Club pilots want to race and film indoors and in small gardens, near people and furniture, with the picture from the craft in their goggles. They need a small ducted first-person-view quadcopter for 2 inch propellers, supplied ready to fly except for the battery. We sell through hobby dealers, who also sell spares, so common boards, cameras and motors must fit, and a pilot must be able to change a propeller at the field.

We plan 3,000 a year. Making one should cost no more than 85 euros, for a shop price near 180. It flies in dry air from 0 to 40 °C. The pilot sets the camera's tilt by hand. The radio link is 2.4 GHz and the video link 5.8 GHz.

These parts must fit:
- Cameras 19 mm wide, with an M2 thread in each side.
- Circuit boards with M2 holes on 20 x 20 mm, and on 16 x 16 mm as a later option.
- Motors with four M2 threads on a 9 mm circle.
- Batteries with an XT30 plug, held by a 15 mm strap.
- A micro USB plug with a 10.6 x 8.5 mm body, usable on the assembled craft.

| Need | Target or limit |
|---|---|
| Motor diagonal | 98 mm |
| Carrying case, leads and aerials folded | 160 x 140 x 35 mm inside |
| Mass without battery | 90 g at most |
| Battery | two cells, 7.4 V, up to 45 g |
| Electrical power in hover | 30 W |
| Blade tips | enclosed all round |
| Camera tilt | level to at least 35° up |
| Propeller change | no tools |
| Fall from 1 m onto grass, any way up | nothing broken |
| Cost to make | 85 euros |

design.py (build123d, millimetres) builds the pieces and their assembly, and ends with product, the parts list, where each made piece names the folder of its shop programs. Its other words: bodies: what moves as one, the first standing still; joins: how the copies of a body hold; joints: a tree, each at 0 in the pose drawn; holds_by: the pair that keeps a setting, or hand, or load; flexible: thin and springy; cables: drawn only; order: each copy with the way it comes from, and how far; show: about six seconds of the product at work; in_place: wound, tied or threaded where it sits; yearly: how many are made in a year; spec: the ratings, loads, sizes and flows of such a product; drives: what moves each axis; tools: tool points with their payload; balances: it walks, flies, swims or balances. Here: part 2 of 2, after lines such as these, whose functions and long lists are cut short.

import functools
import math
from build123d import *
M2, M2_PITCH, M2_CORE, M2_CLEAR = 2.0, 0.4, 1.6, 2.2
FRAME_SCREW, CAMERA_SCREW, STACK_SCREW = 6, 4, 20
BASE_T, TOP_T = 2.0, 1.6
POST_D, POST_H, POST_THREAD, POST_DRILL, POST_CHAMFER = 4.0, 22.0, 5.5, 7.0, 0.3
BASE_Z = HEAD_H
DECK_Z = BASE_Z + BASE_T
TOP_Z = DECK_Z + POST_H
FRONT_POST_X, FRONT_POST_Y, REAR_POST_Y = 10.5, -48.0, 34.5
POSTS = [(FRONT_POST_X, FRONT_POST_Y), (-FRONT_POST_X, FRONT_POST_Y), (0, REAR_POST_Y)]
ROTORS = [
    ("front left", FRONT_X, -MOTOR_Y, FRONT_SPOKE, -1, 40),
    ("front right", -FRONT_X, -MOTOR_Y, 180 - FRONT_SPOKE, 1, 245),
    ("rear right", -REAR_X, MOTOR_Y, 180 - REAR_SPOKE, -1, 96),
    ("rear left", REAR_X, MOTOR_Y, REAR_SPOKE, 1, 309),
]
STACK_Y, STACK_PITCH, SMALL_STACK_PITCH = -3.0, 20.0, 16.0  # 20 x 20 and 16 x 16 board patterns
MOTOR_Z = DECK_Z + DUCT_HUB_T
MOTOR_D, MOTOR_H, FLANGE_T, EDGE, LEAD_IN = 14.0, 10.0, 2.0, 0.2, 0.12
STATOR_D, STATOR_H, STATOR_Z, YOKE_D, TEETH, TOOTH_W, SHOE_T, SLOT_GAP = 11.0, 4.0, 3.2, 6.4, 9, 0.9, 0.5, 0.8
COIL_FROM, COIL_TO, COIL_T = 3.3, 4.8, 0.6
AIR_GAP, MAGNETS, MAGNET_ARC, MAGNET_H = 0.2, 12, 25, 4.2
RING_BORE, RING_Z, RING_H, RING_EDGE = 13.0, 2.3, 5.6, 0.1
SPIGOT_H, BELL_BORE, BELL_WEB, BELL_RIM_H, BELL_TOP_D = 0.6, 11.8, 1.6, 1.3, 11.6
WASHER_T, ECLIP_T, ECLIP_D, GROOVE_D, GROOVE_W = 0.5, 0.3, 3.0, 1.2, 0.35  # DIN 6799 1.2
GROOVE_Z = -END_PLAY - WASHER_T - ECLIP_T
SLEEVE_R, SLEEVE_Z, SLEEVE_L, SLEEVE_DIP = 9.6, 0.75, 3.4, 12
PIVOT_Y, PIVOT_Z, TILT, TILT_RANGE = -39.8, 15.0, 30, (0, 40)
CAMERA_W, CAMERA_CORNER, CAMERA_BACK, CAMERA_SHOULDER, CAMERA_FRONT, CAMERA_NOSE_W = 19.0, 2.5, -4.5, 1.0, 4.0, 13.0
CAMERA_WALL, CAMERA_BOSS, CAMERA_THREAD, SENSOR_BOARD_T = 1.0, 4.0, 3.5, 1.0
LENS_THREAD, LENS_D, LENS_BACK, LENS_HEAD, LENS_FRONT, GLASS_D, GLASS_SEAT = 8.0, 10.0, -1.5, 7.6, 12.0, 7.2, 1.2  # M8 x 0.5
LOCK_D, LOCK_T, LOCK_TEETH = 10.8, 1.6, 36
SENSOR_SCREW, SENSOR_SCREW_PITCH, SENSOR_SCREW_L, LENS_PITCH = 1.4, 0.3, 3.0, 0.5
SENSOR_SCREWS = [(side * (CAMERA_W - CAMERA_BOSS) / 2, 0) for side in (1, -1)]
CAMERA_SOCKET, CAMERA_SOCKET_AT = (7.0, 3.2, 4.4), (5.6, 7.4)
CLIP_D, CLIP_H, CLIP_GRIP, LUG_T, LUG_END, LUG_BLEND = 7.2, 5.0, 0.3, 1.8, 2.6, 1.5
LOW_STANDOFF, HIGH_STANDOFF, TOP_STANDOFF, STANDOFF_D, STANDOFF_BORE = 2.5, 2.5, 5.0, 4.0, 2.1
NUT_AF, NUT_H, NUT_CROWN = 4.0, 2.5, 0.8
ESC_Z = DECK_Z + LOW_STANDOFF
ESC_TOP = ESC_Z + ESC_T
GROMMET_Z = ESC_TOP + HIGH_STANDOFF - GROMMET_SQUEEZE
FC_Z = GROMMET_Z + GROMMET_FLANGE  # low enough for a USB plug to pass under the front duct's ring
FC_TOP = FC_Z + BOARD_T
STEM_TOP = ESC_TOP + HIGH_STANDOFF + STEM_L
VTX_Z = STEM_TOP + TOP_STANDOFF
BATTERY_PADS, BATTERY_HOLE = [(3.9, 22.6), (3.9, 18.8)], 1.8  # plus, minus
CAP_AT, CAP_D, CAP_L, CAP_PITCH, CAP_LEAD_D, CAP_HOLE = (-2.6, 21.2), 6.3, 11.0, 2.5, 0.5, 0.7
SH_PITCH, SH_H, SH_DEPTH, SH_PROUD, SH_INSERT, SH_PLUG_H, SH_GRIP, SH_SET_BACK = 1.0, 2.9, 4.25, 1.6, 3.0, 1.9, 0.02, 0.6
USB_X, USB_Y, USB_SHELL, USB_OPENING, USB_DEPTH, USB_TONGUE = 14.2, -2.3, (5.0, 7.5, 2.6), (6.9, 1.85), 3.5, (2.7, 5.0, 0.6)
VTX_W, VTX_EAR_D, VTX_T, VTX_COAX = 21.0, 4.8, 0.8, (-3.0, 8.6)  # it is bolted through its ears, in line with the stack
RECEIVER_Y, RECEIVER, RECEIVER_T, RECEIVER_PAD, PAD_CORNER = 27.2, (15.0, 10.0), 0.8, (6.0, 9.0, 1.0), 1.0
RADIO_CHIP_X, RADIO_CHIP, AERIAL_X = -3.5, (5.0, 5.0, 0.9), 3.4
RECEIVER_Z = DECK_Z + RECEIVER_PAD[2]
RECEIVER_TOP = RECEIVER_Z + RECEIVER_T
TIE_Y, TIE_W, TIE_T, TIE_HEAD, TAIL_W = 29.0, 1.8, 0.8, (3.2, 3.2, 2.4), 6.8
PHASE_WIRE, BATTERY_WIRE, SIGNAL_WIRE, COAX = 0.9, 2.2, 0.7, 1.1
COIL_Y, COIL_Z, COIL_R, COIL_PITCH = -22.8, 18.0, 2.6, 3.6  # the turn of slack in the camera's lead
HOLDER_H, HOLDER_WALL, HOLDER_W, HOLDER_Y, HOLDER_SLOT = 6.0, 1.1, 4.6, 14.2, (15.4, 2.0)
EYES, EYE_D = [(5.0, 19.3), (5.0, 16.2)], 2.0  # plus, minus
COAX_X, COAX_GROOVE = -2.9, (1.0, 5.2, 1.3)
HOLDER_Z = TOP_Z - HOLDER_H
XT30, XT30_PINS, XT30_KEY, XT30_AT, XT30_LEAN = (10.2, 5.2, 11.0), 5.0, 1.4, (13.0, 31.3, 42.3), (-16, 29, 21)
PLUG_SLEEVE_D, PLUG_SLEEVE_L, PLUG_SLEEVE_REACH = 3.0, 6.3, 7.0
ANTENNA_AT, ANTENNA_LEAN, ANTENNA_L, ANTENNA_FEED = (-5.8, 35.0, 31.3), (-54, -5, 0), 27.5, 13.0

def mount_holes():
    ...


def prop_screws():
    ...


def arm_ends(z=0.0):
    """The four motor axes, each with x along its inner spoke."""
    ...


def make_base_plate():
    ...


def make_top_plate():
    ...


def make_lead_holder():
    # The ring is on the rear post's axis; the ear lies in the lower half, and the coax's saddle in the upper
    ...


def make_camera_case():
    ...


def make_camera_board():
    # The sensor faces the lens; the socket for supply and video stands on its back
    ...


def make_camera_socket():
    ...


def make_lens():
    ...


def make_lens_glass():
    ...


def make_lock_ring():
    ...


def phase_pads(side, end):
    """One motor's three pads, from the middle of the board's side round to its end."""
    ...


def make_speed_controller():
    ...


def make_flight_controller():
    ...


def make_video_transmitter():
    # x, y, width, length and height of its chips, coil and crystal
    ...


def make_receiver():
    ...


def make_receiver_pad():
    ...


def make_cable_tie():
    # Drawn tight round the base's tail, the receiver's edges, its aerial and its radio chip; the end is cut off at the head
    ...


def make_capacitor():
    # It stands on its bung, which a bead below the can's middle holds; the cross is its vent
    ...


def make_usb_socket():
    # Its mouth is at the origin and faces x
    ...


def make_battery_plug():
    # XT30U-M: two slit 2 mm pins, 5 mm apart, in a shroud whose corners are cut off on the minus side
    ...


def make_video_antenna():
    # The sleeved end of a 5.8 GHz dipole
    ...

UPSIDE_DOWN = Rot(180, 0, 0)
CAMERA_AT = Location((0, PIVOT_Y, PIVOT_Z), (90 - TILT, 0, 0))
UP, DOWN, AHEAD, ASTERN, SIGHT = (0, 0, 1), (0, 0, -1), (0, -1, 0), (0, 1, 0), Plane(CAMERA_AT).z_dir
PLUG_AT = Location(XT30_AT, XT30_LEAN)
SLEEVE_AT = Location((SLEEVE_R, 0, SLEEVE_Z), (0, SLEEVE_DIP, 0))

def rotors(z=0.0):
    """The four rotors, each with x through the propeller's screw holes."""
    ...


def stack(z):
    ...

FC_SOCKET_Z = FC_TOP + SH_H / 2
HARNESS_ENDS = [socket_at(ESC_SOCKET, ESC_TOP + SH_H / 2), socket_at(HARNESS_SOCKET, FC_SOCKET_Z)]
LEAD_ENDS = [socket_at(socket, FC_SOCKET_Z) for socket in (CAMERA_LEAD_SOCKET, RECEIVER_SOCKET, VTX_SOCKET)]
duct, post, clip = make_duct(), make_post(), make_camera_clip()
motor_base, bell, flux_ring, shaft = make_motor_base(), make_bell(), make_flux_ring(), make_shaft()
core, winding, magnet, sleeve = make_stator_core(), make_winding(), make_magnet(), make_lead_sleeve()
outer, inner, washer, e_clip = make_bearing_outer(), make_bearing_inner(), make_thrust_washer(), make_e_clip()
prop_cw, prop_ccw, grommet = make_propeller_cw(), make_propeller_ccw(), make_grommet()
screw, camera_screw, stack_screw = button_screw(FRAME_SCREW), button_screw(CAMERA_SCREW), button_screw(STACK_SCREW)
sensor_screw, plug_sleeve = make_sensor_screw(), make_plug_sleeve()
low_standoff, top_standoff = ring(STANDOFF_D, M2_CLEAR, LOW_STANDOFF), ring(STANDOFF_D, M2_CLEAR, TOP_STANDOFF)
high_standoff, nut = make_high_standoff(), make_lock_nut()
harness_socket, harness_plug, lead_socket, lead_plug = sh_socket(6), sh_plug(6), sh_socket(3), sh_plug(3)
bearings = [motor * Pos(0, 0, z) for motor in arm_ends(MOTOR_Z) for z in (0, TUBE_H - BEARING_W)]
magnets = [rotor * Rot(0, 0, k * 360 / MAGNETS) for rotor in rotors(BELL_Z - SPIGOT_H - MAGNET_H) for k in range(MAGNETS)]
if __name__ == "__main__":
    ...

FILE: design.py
    assembly = Compound(children=[
        Pos(0, 0, BASE_Z) * make_base_plate(),  # Base plate-1
        Pos(0, 0, TOP_Z) * make_top_plate(),  # Top plate-1
        *[Pos(x, y, DECK_Z) * post for x, y in POSTS],  # Post
        *[Pos(x, y, BASE_Z) * UPSIDE_DOWN * screw for x, y in POSTS],  # Post screw
        *[Pos(x, y, TOP_Z + TOP_T) * screw for x, y in POSTS],  # Post screw
        *[end * duct for end in arm_ends(DECK_Z)],  # Duct
        *[end * hole * UPSIDE_DOWN * screw for end in arm_ends(BASE_Z) for hole in mount_holes().local_locations],  # Motor screw
        *[end * motor_base for end in arm_ends(MOTOR_Z)],  # Motor base
        *[end * core for end in arm_ends(MOTOR_Z + STATOR_Z)],  # Stator core
        *[end * winding for end in arm_ends(MOTOR_Z + STATOR_Z)],  # Stator winding
        *[end * SLEEVE_AT * sleeve for end in arm_ends(MOTOR_Z)],  # Lead sleeve
        *[place * outer for place in bearings],  # Bearing outer ring
        *[place * inner for place in bearings],  # Bearing inner ring
        *[rotor * shaft for rotor in rotors()],  # Motor shaft
        *[rotor * bell for rotor in rotors()],  # Motor bell
        *[rotor * flux_ring for rotor in rotors(RING_Z)],  # Flux ring
        *[place * magnet for place in magnets],  # Rotor magnet
        *[rotor * washer for rotor in rotors(GROOVE_Z + ECLIP_T)],  # Thrust washer
        *[rotor * e_clip for rotor in rotors(GROOVE_Z)],  # E-clip
        *[rotor * prop_cw for rotor in rotors(MOTOR_H)[0::2]],  # Propeller CW
        *[rotor * prop_ccw for rotor in rotors(MOTOR_H)[1::2]],  # Propeller CCW
        Pos(FRONT_POST_X, FRONT_POST_Y, PIVOT_Z) * clip,  # Camera clip-1
        Pos(-FRONT_POST_X, FRONT_POST_Y, PIVOT_Z) * Rot(0, 180, 0) * clip,  # Camera clip-2
        *[Location((side * (CAMERA_W / 2 + LUG_T), PIVOT_Y, PIVOT_Z), (0, side * 90, 0)) * camera_screw for side in (1, -1)],  # Camera screw
        CAMERA_AT * make_camera_case(),  # Camera case-1
        CAMERA_AT * make_camera_board(),  # Camera sensor board-1
        *[CAMERA_AT * Pos(x, y, CAMERA_BACK - SENSOR_BOARD_T) * sensor_screw for x, y in SENSOR_SCREWS],  # Sensor screw
        CAMERA_AT * make_camera_socket(),  # Camera socket-1
        CAMERA_AT * make_lens(),  # Camera lens-1
        CAMERA_AT * make_lens_glass(),  # Lens glass-1
        CAMERA_AT * make_lock_ring(),  # Lens lock ring-1
        *[place * UPSIDE_DOWN * stack_screw for place in stack(BASE_Z)],  # Stack screw
        *[place * low_standoff for place in stack(DECK_Z)],  # Low standoff
        Pos(0, STACK_Y, ESC_Z) * make_speed_controller(),  # Speed controller-1
        Pos(CAP_AT[0], STACK_Y + CAP_AT[1], ESC_TOP) * make_capacitor(),  # Capacitor-1
        *[place * high_standoff for place in stack(ESC_TOP)],  # High standoff
        *[place * grommet for place in stack(GROMMET_Z)],  # Grommet
        Pos(0, STACK_Y, FC_Z) * make_flight_controller(),  # Flight controller-1
        Pos(USB_X, STACK_Y + USB_Y, FC_TOP + USB_SHELL[2] / 2) * make_usb_socket(),  # USB socket-1
        *[place * top_standoff for place in stack(STEM_TOP)],  # Top standoff
        Pos(0, STACK_Y, VTX_Z) * make_video_transmitter(),  # Video transmitter-1
        *[place * nut for place in stack(VTX_Z + VTX_T)],  # Stack nut
        *[place * harness_socket for place in HARNESS_ENDS],  # Harness socket
        *[place * lead_socket for place in LEAD_ENDS],  # Lead socket
        *[place * harness_plug for place in HARNESS_ENDS],  # Harness plug
        *[place * lead_plug for place in LEAD_ENDS],  # Lead plug
        Pos(0, RECEIVER_Y, DECK_Z) * make_receiver_pad(),  # Receiver pad-1
        Pos(0, RECEIVER_Y, RECEIVER_Z) * make_receiver(),  # Receiver-1
        Pos(0, TIE_Y, 0) * make_cable_tie(),  # Cable tie-1
        Pos(0, REAR_POST_Y, HOLDER_Z) * make_lead_holder(),  # Lead holder-1
        PLUG_AT * make_battery_plug(),  # Battery plug-1
        PLUG_AT * Pos(XT30_PINS / 2, 0, -PLUG_SLEEVE_REACH) * plug_sleeve,  # Plus sleeve-1
        PLUG_AT * Pos(-XT30_PINS / 2, 0, -PLUG_SLEEVE_REACH) * plug_sleeve,  # Minus sleeve-1
        Location(ANTENNA_AT, ANTENNA_LEAN) * make_video_antenna(),  # Video antenna-1
    ])


# ---------------------------------------------------------------- cables
def spot(place, x=0.0, y=0.0, z=0.0):
    return tuple((place * Pos(x, y, z)).position)


def cable(d, colour, points, held, on_camera=0):
    """A smooth cable through points; held gives its direction at those where something holds it. The first on_camera points tilt with the camera."""
    at = [Vector(p) for p in points]
    ways = [((b - p).normalized() if b != p else Vector()) + ((p - a).normalized() if a != p else Vector())
            for a, p, b in zip(at[:1] + at, at, at[1:] + at[-1:])]
    for k, way in held.items():
        ways[k] = Vector(way)
    return {"d": d, "finish": f"{colour} plastic",
            "through": [["camera" if k < on_camera else "frame", [round(v, 2) for v in p], [round(v, 2) for v in way.normalized()]]
                        for k, (p, way) in enumerate(zip(at, ways))]}


def phase_wires():
    """Three to a motor: out of the base's slot, through the sleeve and the spoke, along the arm, and from outside onto the top of the board."""
    wires, on_arm, on_board = [], DECK_Z + PHASE_WIRE / 2 + 0.1, ESC_TOP + PHASE_WIRE / 2
    for (_, x, y, *_), motor in zip(ROTORS, arm_ends(MOTOR_Z)):
        side, end = math.copysign(1, x), math.copysign(1, y)
        for k, (pad_x, pad_y) in enumerate(phase_pads(side, end)):
            across, pad = side * end * (1 - k) * (PHASE_WIRE + 0.03), Vector(pad_x, STACK_Y + pad_y, on_board)
            points = [spot(motor, 4.2, across, STATOR_Z - COIL_T), spot(motor, 6.0, across, 1.55),
                      spot(motor * SLEEVE_AT, -SLEEVE_L / 2, across), spot(motor * SLEEVE_AT, SLEEVE_L / 2, across),
                      spot(motor, 18.5, across, on_arm - MOTOR_Z)]
            if k < 2:
                way = Vector(-side, -end, 0)
                points += [(side * (18.2 - k), STACK_Y + end * (13.5 + 2 * k), on_arm + 0.8), pad - way * (2.2 - 0.5 * k), pad]
            else:
                way = Vector(-side, -end * 0.6, 0)
                points += [pad - way * 2.2, pad]
            wires.append(cable(PHASE_WIRE, "black", points, {4: Plane(motor).x_dir, -2: way, -1: way}))
    return wires


def battery_leads():
    """Up from the board, through the holder's eyes, and over the duct to the plug."""
    leads, axis = [], Plane(PLUG_AT).z_dir
    for colour, side, (x, y), eye, bow in zip(("red", "black"), (1, -1), BATTERY_PADS, EYES, ((5.4, 20.7, 25.5), (5.0, 17.2, 24.7))):
        points = [(x, STACK_Y + y, ESC_TOP), (*eye, HOLDER_Z + HOLDER_H / 4), bow, *[spot(PLUG_AT, side * XT30_PINS / 2, 0, z) for z in (-PLUG_SLEEVE_REACH, 0)]]
        leads.append(cable(BATTERY_WIRE, colour, points, {0: UP, 1: UP, -2: axis}))
    return leads


def harness():
    """Six wires that leave the speed controller forward, and turn up and back into the flight controller."""
    wires, (lower, upper), clear = [], HARNESS_ENDS, SH_PROUD + 0.5
    bend = (upper.position.Z - lower.position.Z) / 2
    for k, colour in enumerate(("red", "black", "white", "yellow", "green", "blue")):
        across = (k - 2.5) * SH_PITCH
        points = [spot(lower, SH_PROUD, across), spot(lower, clear, across), spot(lower, clear + bend, across, bend),
                  spot(lower, clear, across, 2 * bend), spot(upper, SH_PROUD, across)]
        wires.append(cable(SIGNAL_WIRE, colour, points, {1: AHEAD, 2: UP, 3: ASTERN, 4: ASTERN}))
    return wires


def camera_wire(colour, across):
    (x, y), back = CAMERA_SOCKET_AT, CAMERA_BACK - SENSOR_BOARD_T - CAMERA_SOCKET[2]
    coil = [(x + 1 - COIL_PITCH * step / 4 + across, COIL_Y + COIL_R * math.sin(step * math.pi / 2), COIL_Z - COIL_R * math.cos(step * math.pi / 2))
            for step in range(5)]
    points = [spot(CAMERA_AT, x + across, y, back), *coil, spot(LEAD_ENDS[0], SH_PROUD, across)]
    return cable(SIGNAL_WIRE, colour, points, {0: -SIGHT, 5: (-0.1, 1, -0.25), -1: ASTERN}, on_camera=1)


def receiver_wire(colour, across):
    """It loops out behind the stack, and comes down between the battery leads and the duct."""
    plug = LEAD_ENDS[1]
    points = [spot(plug, SH_PROUD, across), spot(plug, SH_PROUD + 2.3, across, 2.3), (3.5 - across, 13.2, 19.8), (7.0, 12.4, 23.3 + across),
              (10.5 + across, 11.6, 19.8), (9.2 + across, 13.4, 13.5), (8.2 + across * 0.8, 17.5, 8.4), (7.6 + across * 0.8, 21.4, 6.3),
              (6.0 + across * 0.9, 24.8, RECEIVER_TOP + SIGNAL_WIRE / 2)]
    return cable(SIGNAL_WIRE, colour, points, {0: ASTERN, 1: UP, 2: UP, 4: DOWN, -1: (-0.4, 1, 0)})


def transmitter_wire(colour, across):
    plug, on_board = LEAD_ENDS[2], VTX_Z + VTX_T + SIGNAL_WIRE / 2
    bend = (on_board - FC_SOCKET_Z) / 2
    points = [spot(plug, SH_PROUD, across), spot(plug, SH_PROUD + bend, across + 0.5, bend), spot(plug, SH_PROUD, across + 1.4, 2 * bend),
              (-5.9 - across, STACK_Y + VTX_W / 2 - 1.2, on_board)]
    return cable(SIGNAL_WIRE, colour, points, {0: ASTERN, 2: (-0.3, -1, 0), -1: AHEAD})


def signal_leads():
    """Three wires each: 5 V, ground and signal."""
    return [wire(colour, (k - 1) * SH_PITCH) for wire, signal in ((camera_wire, "yellow"), (receiver_wire, "white"), (transmitter_wire, "yellow"))
            for k, colour in enumerate(("red", "black", signal))]


def antenna_leads():
    """The video coax lies in the holder's groove, and the receiver's aerial under the cable tie."""
    antenna, in_groove, on_receiver = Location(ANTENNA_AT, ANTENNA_LEAN), TOP_Z - COAX_GROOVE[2] / 2, RECEIVER_TOP + COAX / 2
    video = [(VTX_COAX[0], STACK_Y + VTX_COAX[1] + 1, VTX_Z + VTX_T + 1.2), (COAX_X, HOLDER_Y, in_groove), (COAX_X, HOLDER_Y + COAX_GROOVE[1], in_groove),
             (-4.0, 24.4, 24.3), *[spot(antenna, z=z) for z in (0, ANTENNA_FEED)]]
    radio = [(AERIAL_X, RECEIVER_Y - 2, on_receiver), (AERIAL_X, TIE_Y + TIE_W, on_receiver), (6.7, 37.8, 7.6), (5.6, 43.5, 10.6), (5.2, 52, 16), (7.3, 66.5, 26.7)]
    return [cable(COAX, "black", video, {0: (0, 1, 0.45), 1: ASTERN, 2: ASTERN, -2: Plane(antenna).z_dir}), cable(COAX, "black", radio, {1: ASTERN})]


# ---------------------------------------------------------------- product
def copies(name, first, count=1):
    return [f"{name}-{k}" for k in range(first, first + count)]


def thread(male, length, start=(0, 0, 0), way=(0, 0, 1), d=M2, pitch=M2_PITCH):
    return {"male": male, "d": d, "pitch": pitch, "from": list(start), "to": [s + w * length for s, w in zip(start, way)]}


def lens_thread(male, start, end):
    return thread(male, end - start, (0, 0, start), d=LENS_THREAD, pitch=LENS_PITCH)


def sensor_thread(male, length, start=(0, 0, 0)):
    return thread(male, length, start, d=SENSOR_SCREW, pitch=SENSOR_SCREW_PITCH)


def bought_screw(length, grams):
    # A patch locks them, because liquid thread lock crazes the polycarbonate ducts
    return {"bought": f"button head socket screw M2 x {length}, class 10.9, with a nylon locking patch", "material": "bolt steel 23MnB4", "finish": "blackened steel",
            "grams": grams, "threads": [thread(True, length, way=(0, 0, -1))]}


def bought_standoff(height):
    return {"bought": f"round spacer for M2, 4 x 2.2 x {height:g}, black anodised", "material": "aluminium 6061-T6", "finish": "black anodised"}


def bought_propeller(hand):
    return {"bought": f"propeller 2 inch, three blades, {hand}, 1.5 mm push-on bore, balanced", "material": "PC", "finish": "#ff5a40 plastic"}


def propeller_of(k):
    return f"Propeller {'CCW' if ROTORS[k - 1][4] > 0 else 'CW'}-{(k + 1) // 2}"


def stator_parts(k):
    return [f"Motor base-{k}", f"Stator core-{k}", f"Stator winding-{k}", *copies("Bearing outer ring", 2 * k - 1, 2)]


def rotor_parts(k):
    return [f"Motor shaft-{k}", f"Motor bell-{k}", f"Flux ring-{k}", *copies("Rotor magnet", (k - 1) * MAGNETS + 1, MAGNETS),
            *copies("Bearing inner ring", 2 * k - 1, 2), f"Thrust washer-{k}", f"E-clip-{k}"]


def put(names, way=(0, 0, 1), travel=30):
    return {"put": [names] if isinstance(names, str) else names, "from": list(way), "travel": travel}


EACH_ROTOR = range(1, len(ROTORS) + 1)


def motor_steps(k):
    """The motor is screwed down through duct and arm."""
    return [put(f"Duct-{k}"), put(stator_parts(k) + rotor_parts(k)), put(copies("Motor screw", 4 * k - 3, 4), DOWN, 10), put(f"Lead sleeve-{k}")]


CAMERA = "FPV camera 19 x 19 mm, CMOS, 2.3 mm lens, 5 V 0.5 W"
MOTOR = "brushless outrunner motor 1104, 7500 rpm/V, 7.4 V 6 A, sensorless, with ball bearings and a balanced rotor"
CAMERA_PARTS = ["Camera case-1", "Camera sensor board-1", "Camera socket-1", "Camera lens-1", "Lens glass-1", "Lens lock ring-1", *copies("Sensor screw", 1, 2)]

product = {
    "name": "BuzzBee 98 ducted FPV quadcopter",
    "yearly": 3000,
    "pieces": {
        "Base plate": {"folder": "base_plate", "material": "FR4", "finish": "#2b2c2e plastic"},
        "Top plate": {"folder": "top_plate", "material": "FR4", "finish": "#55595c plastic"},
        "Post": {"folder": "post", "material": "aluminium 6061-T6", "finish": "#d2382e anodised",
                 "threads": [thread(False, POST_THREAD), thread(False, POST_THREAD, (0, 0, POST_H), DOWN)]},
        "Duct": {"folder": "duct", "material": "PC", "finish": "#a8968a clear"},
        "Camera clip": {"folder": "camera_clip", "material": "TPU", "finish": "#38393b plastic"},
        "Lead holder": {"folder": "lead_holder", "material": "TPU", "finish": "#38393b plastic"},
        "High standoff": {"folder": "high_standoff", "material": "aluminium 6061-T6", "finish": "black anodised"},
        "Speed controller": {"folder": "speed_controller", "material": "FR4", "finish": "#1c4f8c plastic"},
        "Flight controller": {"folder": "flight_controller", "material": "FR4", "finish": "#1c4f8c plastic"},
        "Receiver pad": {"folder": "receiver_pad", "material": "foam", "finish": "black foam"},
        "Propeller CW": bought_propeller("clockwise"),
        "Propeller CCW": bought_propeller("anticlockwise"),
        "Motor base": {"bought": MOTOR, "material": "aluminium 6061-T6", "finish": "aluminium",
                       "threads": [thread(False, FLANGE_T, tuple(hole.position)) for hole in mount_holes().local_locations]},
        "Motor bell": {"bought": MOTOR, "material": "aluminium 6061-T6", "finish": "aluminium",
                       "threads": [thread(False, BELL_WEB, (hole.position.X, 0, MOTOR_H), DOWN) for hole in prop_screws().local_locations]},
        "Flux ring": {"bought": MOTOR, "material": "mild steel S235", "finish": "nickel"},
        "Motor shaft": {"bought": MOTOR, "material": "stainless steel 420", "finish": "stainless steel"},
        "Stator core": {"bought": MOTOR, "material": "electrical steel M270-35A", "finish": "#4c8a52 paint", "grams": 1.2},
        "Stator winding": {"bought": MOTOR, "material": "copper", "finish": "copper", "grams": 0.7},
        "Rotor magnet": {"bought": MOTOR, "finish": "nickel", "grams": 0.065},
        "Bearing outer ring": {"bought": MOTOR, "material": "bearing steel 100Cr6", "finish": "steel", "grams": 0.1},
        "Bearing inner ring": {"bought": MOTOR, "material": "bearing steel 100Cr6", "finish": "steel", "grams": 0.04},
        "Thrust washer": {"bought": MOTOR, "material": "brass C260", "finish": "brass"},
        "E-clip": {"bought": MOTOR, "material": "spring steel", "finish": "blackened steel"},
        "Lead sleeve": {"bought": "heat-shrink sleeve 3.2 mm", "material": "rubber", "finish": "black rubber"},
        "Plus sleeve": {"bought": "heat-shrink sleeve 4.8 mm, red", "material": "rubber", "finish": "#d8352c rubber"},
        "Minus sleeve": {"bought": "heat-shrink sleeve 4.8 mm, black", "material": "rubber", "finish": "black rubber"},
        "Camera case": {"bought": CAMERA, "material": "ABS", "finish": "#f0561c plastic", "grams": 1.3,
                        "threads": [thread(False, CAMERA_THREAD, (side * CAMERA_W / 2, 0, 0), (-side, 0, 0)) for side in (1, -1)]
                        + [sensor_thread(False, SENSOR_SCREW_L - 0.5, (x, y, CAMERA_BACK)) for x, y in SENSOR_SCREWS] + [lens_thread(False, 0, CAMERA_FRONT)]},
        "Sensor screw": {"bought": CAMERA, "material": "bolt steel 23MnB4", "finish": "nickel", "threads": [sensor_thread(True, SENSOR_SCREW_L)]},
        "Camera sensor board": {"bought": CAMERA, "finish": "black plastic", "grams": 1.8},
        "Camera socket": {"bought": CAMERA, "finish": "#e6dcbc plastic", "grams": 0.2},
        "Camera lens": {"bought": CAMERA, "finish": "#303134 plastic", "grams": 1.6, "threads": [lens_thread(True, LENS_BACK, LENS_HEAD - 0.8)]},
        "Lens glass": {"bought": CAMERA, "material": "glass", "finish": "#262a44 plastic", "grams": 0.3},
        "Lens lock ring": {"bought": CAMERA, "finish": "black plastic", "grams": 0.1, "threads": [lens_thread(False, CAMERA_FRONT, CAMERA_FRONT + LOCK_T)]},
        "Video transmitter": {"bought": "video transmitter module 5.8 GHz 25 to 200 mW, 20 x 20, 5 V 1.2 W", "finish": "black plastic", "grams": 2.6},
        "Video antenna": {"bought": "dipole antenna 5.8 GHz on a U.FL lead", "finish": "#46484c plastic", "grams": 0.7},
        "Receiver": {"bought": "radio receiver module 2.4 GHz with wire antenna, SBUS, 5 V 0.15 W", "finish": "#1f6b3c plastic", "grams": 1.0},
        "Capacitor": {"bought": "electrolytic capacitor 150 uF 25 V, low ESR, 6.3 x 11", "finish": "black plastic", "grams": 0.6},
        "Battery plug": {"bought": "battery plug XT30U-M, 15 A, 30 A for a minute, on 18 AWG leads", "material": "PA6", "finish": "#f2c12a plastic", "grams": 0.9},
        "Harness socket": {"bought": "socket JST SH SM06B-SRSS-TB, 6 ways, 1 A", "material": "PA6", "finish": "#e6dcbc plastic"},
        "Lead socket": {"bought": "socket JST SH SM03B-SRSS-TB, 3 ways, 1 A", "material": "PA6", "finish": "#e6dcbc plastic"},
        "USB socket": {"bought": "socket USB Micro-B, Molex 47346-0001, 5 V 1 A", "finish": "nickel", "grams": 0.2},
        "Harness plug": {"bought": "plug JST SH, 6 ways", "material": "PA6", "finish": "#efe9d8 plastic"},
        "Lead plug": {"bought": "plug JST SH, 3 ways", "material": "PA6", "finish": "#efe9d8 plastic"},
        "Post screw": bought_screw(FRAME_SCREW, 0.19),
        "Motor screw": bought_screw(FRAME_SCREW, 0.19),
        "Camera screw": bought_screw(CAMERA_SCREW, 0.15),
        "Stack screw": bought_screw(STACK_SCREW, 0.46),
        "Low standoff": bought_standoff(LOW_STANDOFF),
        "Top standoff": bought_standoff(TOP_STANDOFF),
        "Stack nut": {"bought": "lock nut M2 with a nylon insert", "material": "bolt steel 23MnB4", "finish": "blackened steel", "threads": [thread(False, NUT_H)]},
        "Grommet": {"bought": "damping grommet for a 3.6 mm hole in a 1 mm board, bore 2.8", "material": "silicone", "finish": "#e08a2c plastic"},
        "Cable tie": {"bought": "cable tie 1.8 x 60", "material": "PA6", "finish": "black plastic", "flexible": True},
    },
    "bodies": {
        "frame": ["Base plate-1"],
        **{f"{ROTORS[k - 1][0]} rotor": [*rotor_parts(k), propeller_of(k)] for k in EACH_ROTOR},
        "camera": CAMERA_PARTS + copies("Camera screw", 1, 2),
    },
    "joins": [
        *[[propeller_of(k), f"Motor shaft-{k}", "press"] for k in EACH_ROTOR],
        # The lens comes with its glass retained in the barrel
        ["Camera socket-1", "Camera sensor board-1", "solder"], ["Lens glass-1", "Camera lens-1", "glue"],
        ["Camera clip-1", "Post-1", "press"], ["Camera clip-2", "Post-2", "press"], ["Lead holder-1", "Post-3", "press"],
        *[[name, "Speed controller-1", "solder"] for name in ("Capacitor-1", "Harness socket-1")],
        *[[name, "Flight controller-1", "solder"] for name in ("Harness socket-2", "USB socket-1", *copies("Lead socket", 1, 3))],
        # The plugs hold by their friction locks and pull out by hand
        *[[f"{kind} plug-{k}", f"{kind} socket-{k}", "press"] for kind, count in (("Harness", 2), ("Lead", 3)) for k in range(1, count + 1)],
        # The pad is self-adhesive on both faces
        ["Receiver pad-1", "Base plate-1", "glue"], ["Receiver-1", "Receiver pad-1", "glue"], ["Cable tie-1", "Receiver-1", "tie"],
    ],
    "joints": [
        *[{"name": name, "type": "hinge", "on": "frame", "moves": f"{name} rotor", "at": [x, y, MOTOR_Z + STATOR_Z], "axis": [0, 0, 1]} for name, x, y, *_ in ROTORS],
        {"name": "camera tilt", "type": "hinge", "on": "frame", "moves": "camera", "at": [0, PIVOT_Y, PIVOT_Z], "axis": [-1, 0, 0],
         "range": [limit - TILT for limit in TILT_RANGE], "holds_by": ["Camera clip-1", "Camera case-1"]},
    ],
    # 1.27 mN m an ampere: 2.8 A lasting, 6 A at the peak; 42,000 rpm under load
    "drives": [{"joint": ROTORS[k - 1][0], "by": [f"Stator core-{k}", f"Flux ring-{k}"], "rated": 0.0035, "peak": 0.0075, "speed": 42000 * 6, "brake": False}
               for k in EACH_ROTOR],
    "tools": [{"on": "Top plate-1", "at": [0, 5, TOP_Z + TOP_T], "payload_kg": 0.045}],  # the battery, which its owner straps on
    "balances": True,

    # Battery rail: a two-cell pack, 7.4 V, 24 A at the peak, through the XT30 plug and two 18 AWG leads to the speed controller.
    #   Each motor: three half bridges of that board, three 28 AWG wires, 6 A at the peak; the idle phase tells the rotor's place.
    #   The switches are rated 35 A, above the 25 A of a jammed propeller, which the controller finds by that phase and shuts off.
    #   The six-way harness takes 7.4 V (0.4 A) up to the flight controller, and four DShot signals down.
    # 5 V rail: the flight controller's converter, 1 A. Camera 0.1 A, video transmitter 0.25 A, receiver 0.03 A, each on a three-way
    #   lead with its signal: video in, video out, SBUS.
    # 3.3 V rails: a regulator on each board, for the processors, the gyro and the overlay chip.
    # There is no brake, encoder, fan or stop button: the radio disarms the motors, and pulling the plug isolates.
    # Such a craft has no fuse and its pack no protection board: the overlay warns of low volts, and the pack is charged off the craft.
    # Motors and speed controller are cooled by the propellers' air, and take the peak only in bursts.
    # The battery plug and the video antenna stand on their own leads, whose pull the lead holder takes.
    "cables": phase_wires() + battery_leads() + harness() + signal_leads() + antenna_leads(),
    "order": [
        {"put": ["Base plate-1"]},
        put("Receiver pad-1"), put("Receiver-1"), {"put": ["Cable tie-1"], "in_place": "tied"},
        *[step for k in EACH_ROTOR for step in motor_steps(k)],
        put(copies("Stack screw", 1, 4), DOWN, 24), put(copies("Low standoff", 1, 4)),
        {"group": "speed controller", "steps": [{"put": ["Speed controller-1"]}, put(["Capacitor-1", "Harness socket-1"], travel=8)]},
        put("@speed controller"), put(copies("High standoff", 1, 4)),
        {"group": "flight controller", "steps": [{"put": ["Flight controller-1"]}, put([*copies("Lead socket", 1, 3), "Harness socket-2", "USB socket-1"], travel=5),
                                                 put(copies("Grommet", 1, 4), travel=5)]},
        put("@flight controller"), put(copies("Harness plug", 1, 2) + ["Lead plug-1"], AHEAD, 6),
        {"put": copies("Lead plug", 2, 2), "path": [[0, SH_INSERT + 0.2, 0], [0, 0, 20]]},
        put(copies("Top standoff", 1, 4)), put("Video transmitter-1"), put(copies("Stack nut", 1, 4)),
        put(copies("Post", 1, 3)), put(copies("Post screw", 1, 3), DOWN, 10),
        put("Lead holder-1"), put(["Plus sleeve-1", "Minus sleeve-1"]), put("Battery plug-1"), put("Video antenna-1"),
        {"group": "camera", "steps": [{"put": CAMERA_PARTS}, put("Camera clip-1", (1, 0, 0), 10), put("Camera clip-2", (-1, 0, 0), 10),
                                      put("Camera screw-1", (1, 0, 0), 8), put("Camera screw-2", (-1, 0, 0), 8)]},
        put("@camera"), put("Top plate-1"), put(copies("Post screw", 4, 3), travel=10),
        put([propeller_of(k) for k in EACH_ROTOR], travel=15),
    ],
    "show": [
        {"move": {"camera tilt": -TILT}, "seconds": 1},
        {"move": {"camera tilt": 0}, "seconds": 1},
        {"move": {name: spin * 360 for name, _, _, _, spin, _ in ROTORS}, "seconds": 1.5},
        {"move": {name: spin * 2520 for name, _, _, _, spin, _ in ROTORS}, "seconds": 3, "steady": True},
    ],
    "spec": {"grams": 72, "volts": 7.4, "watts": 30},
}
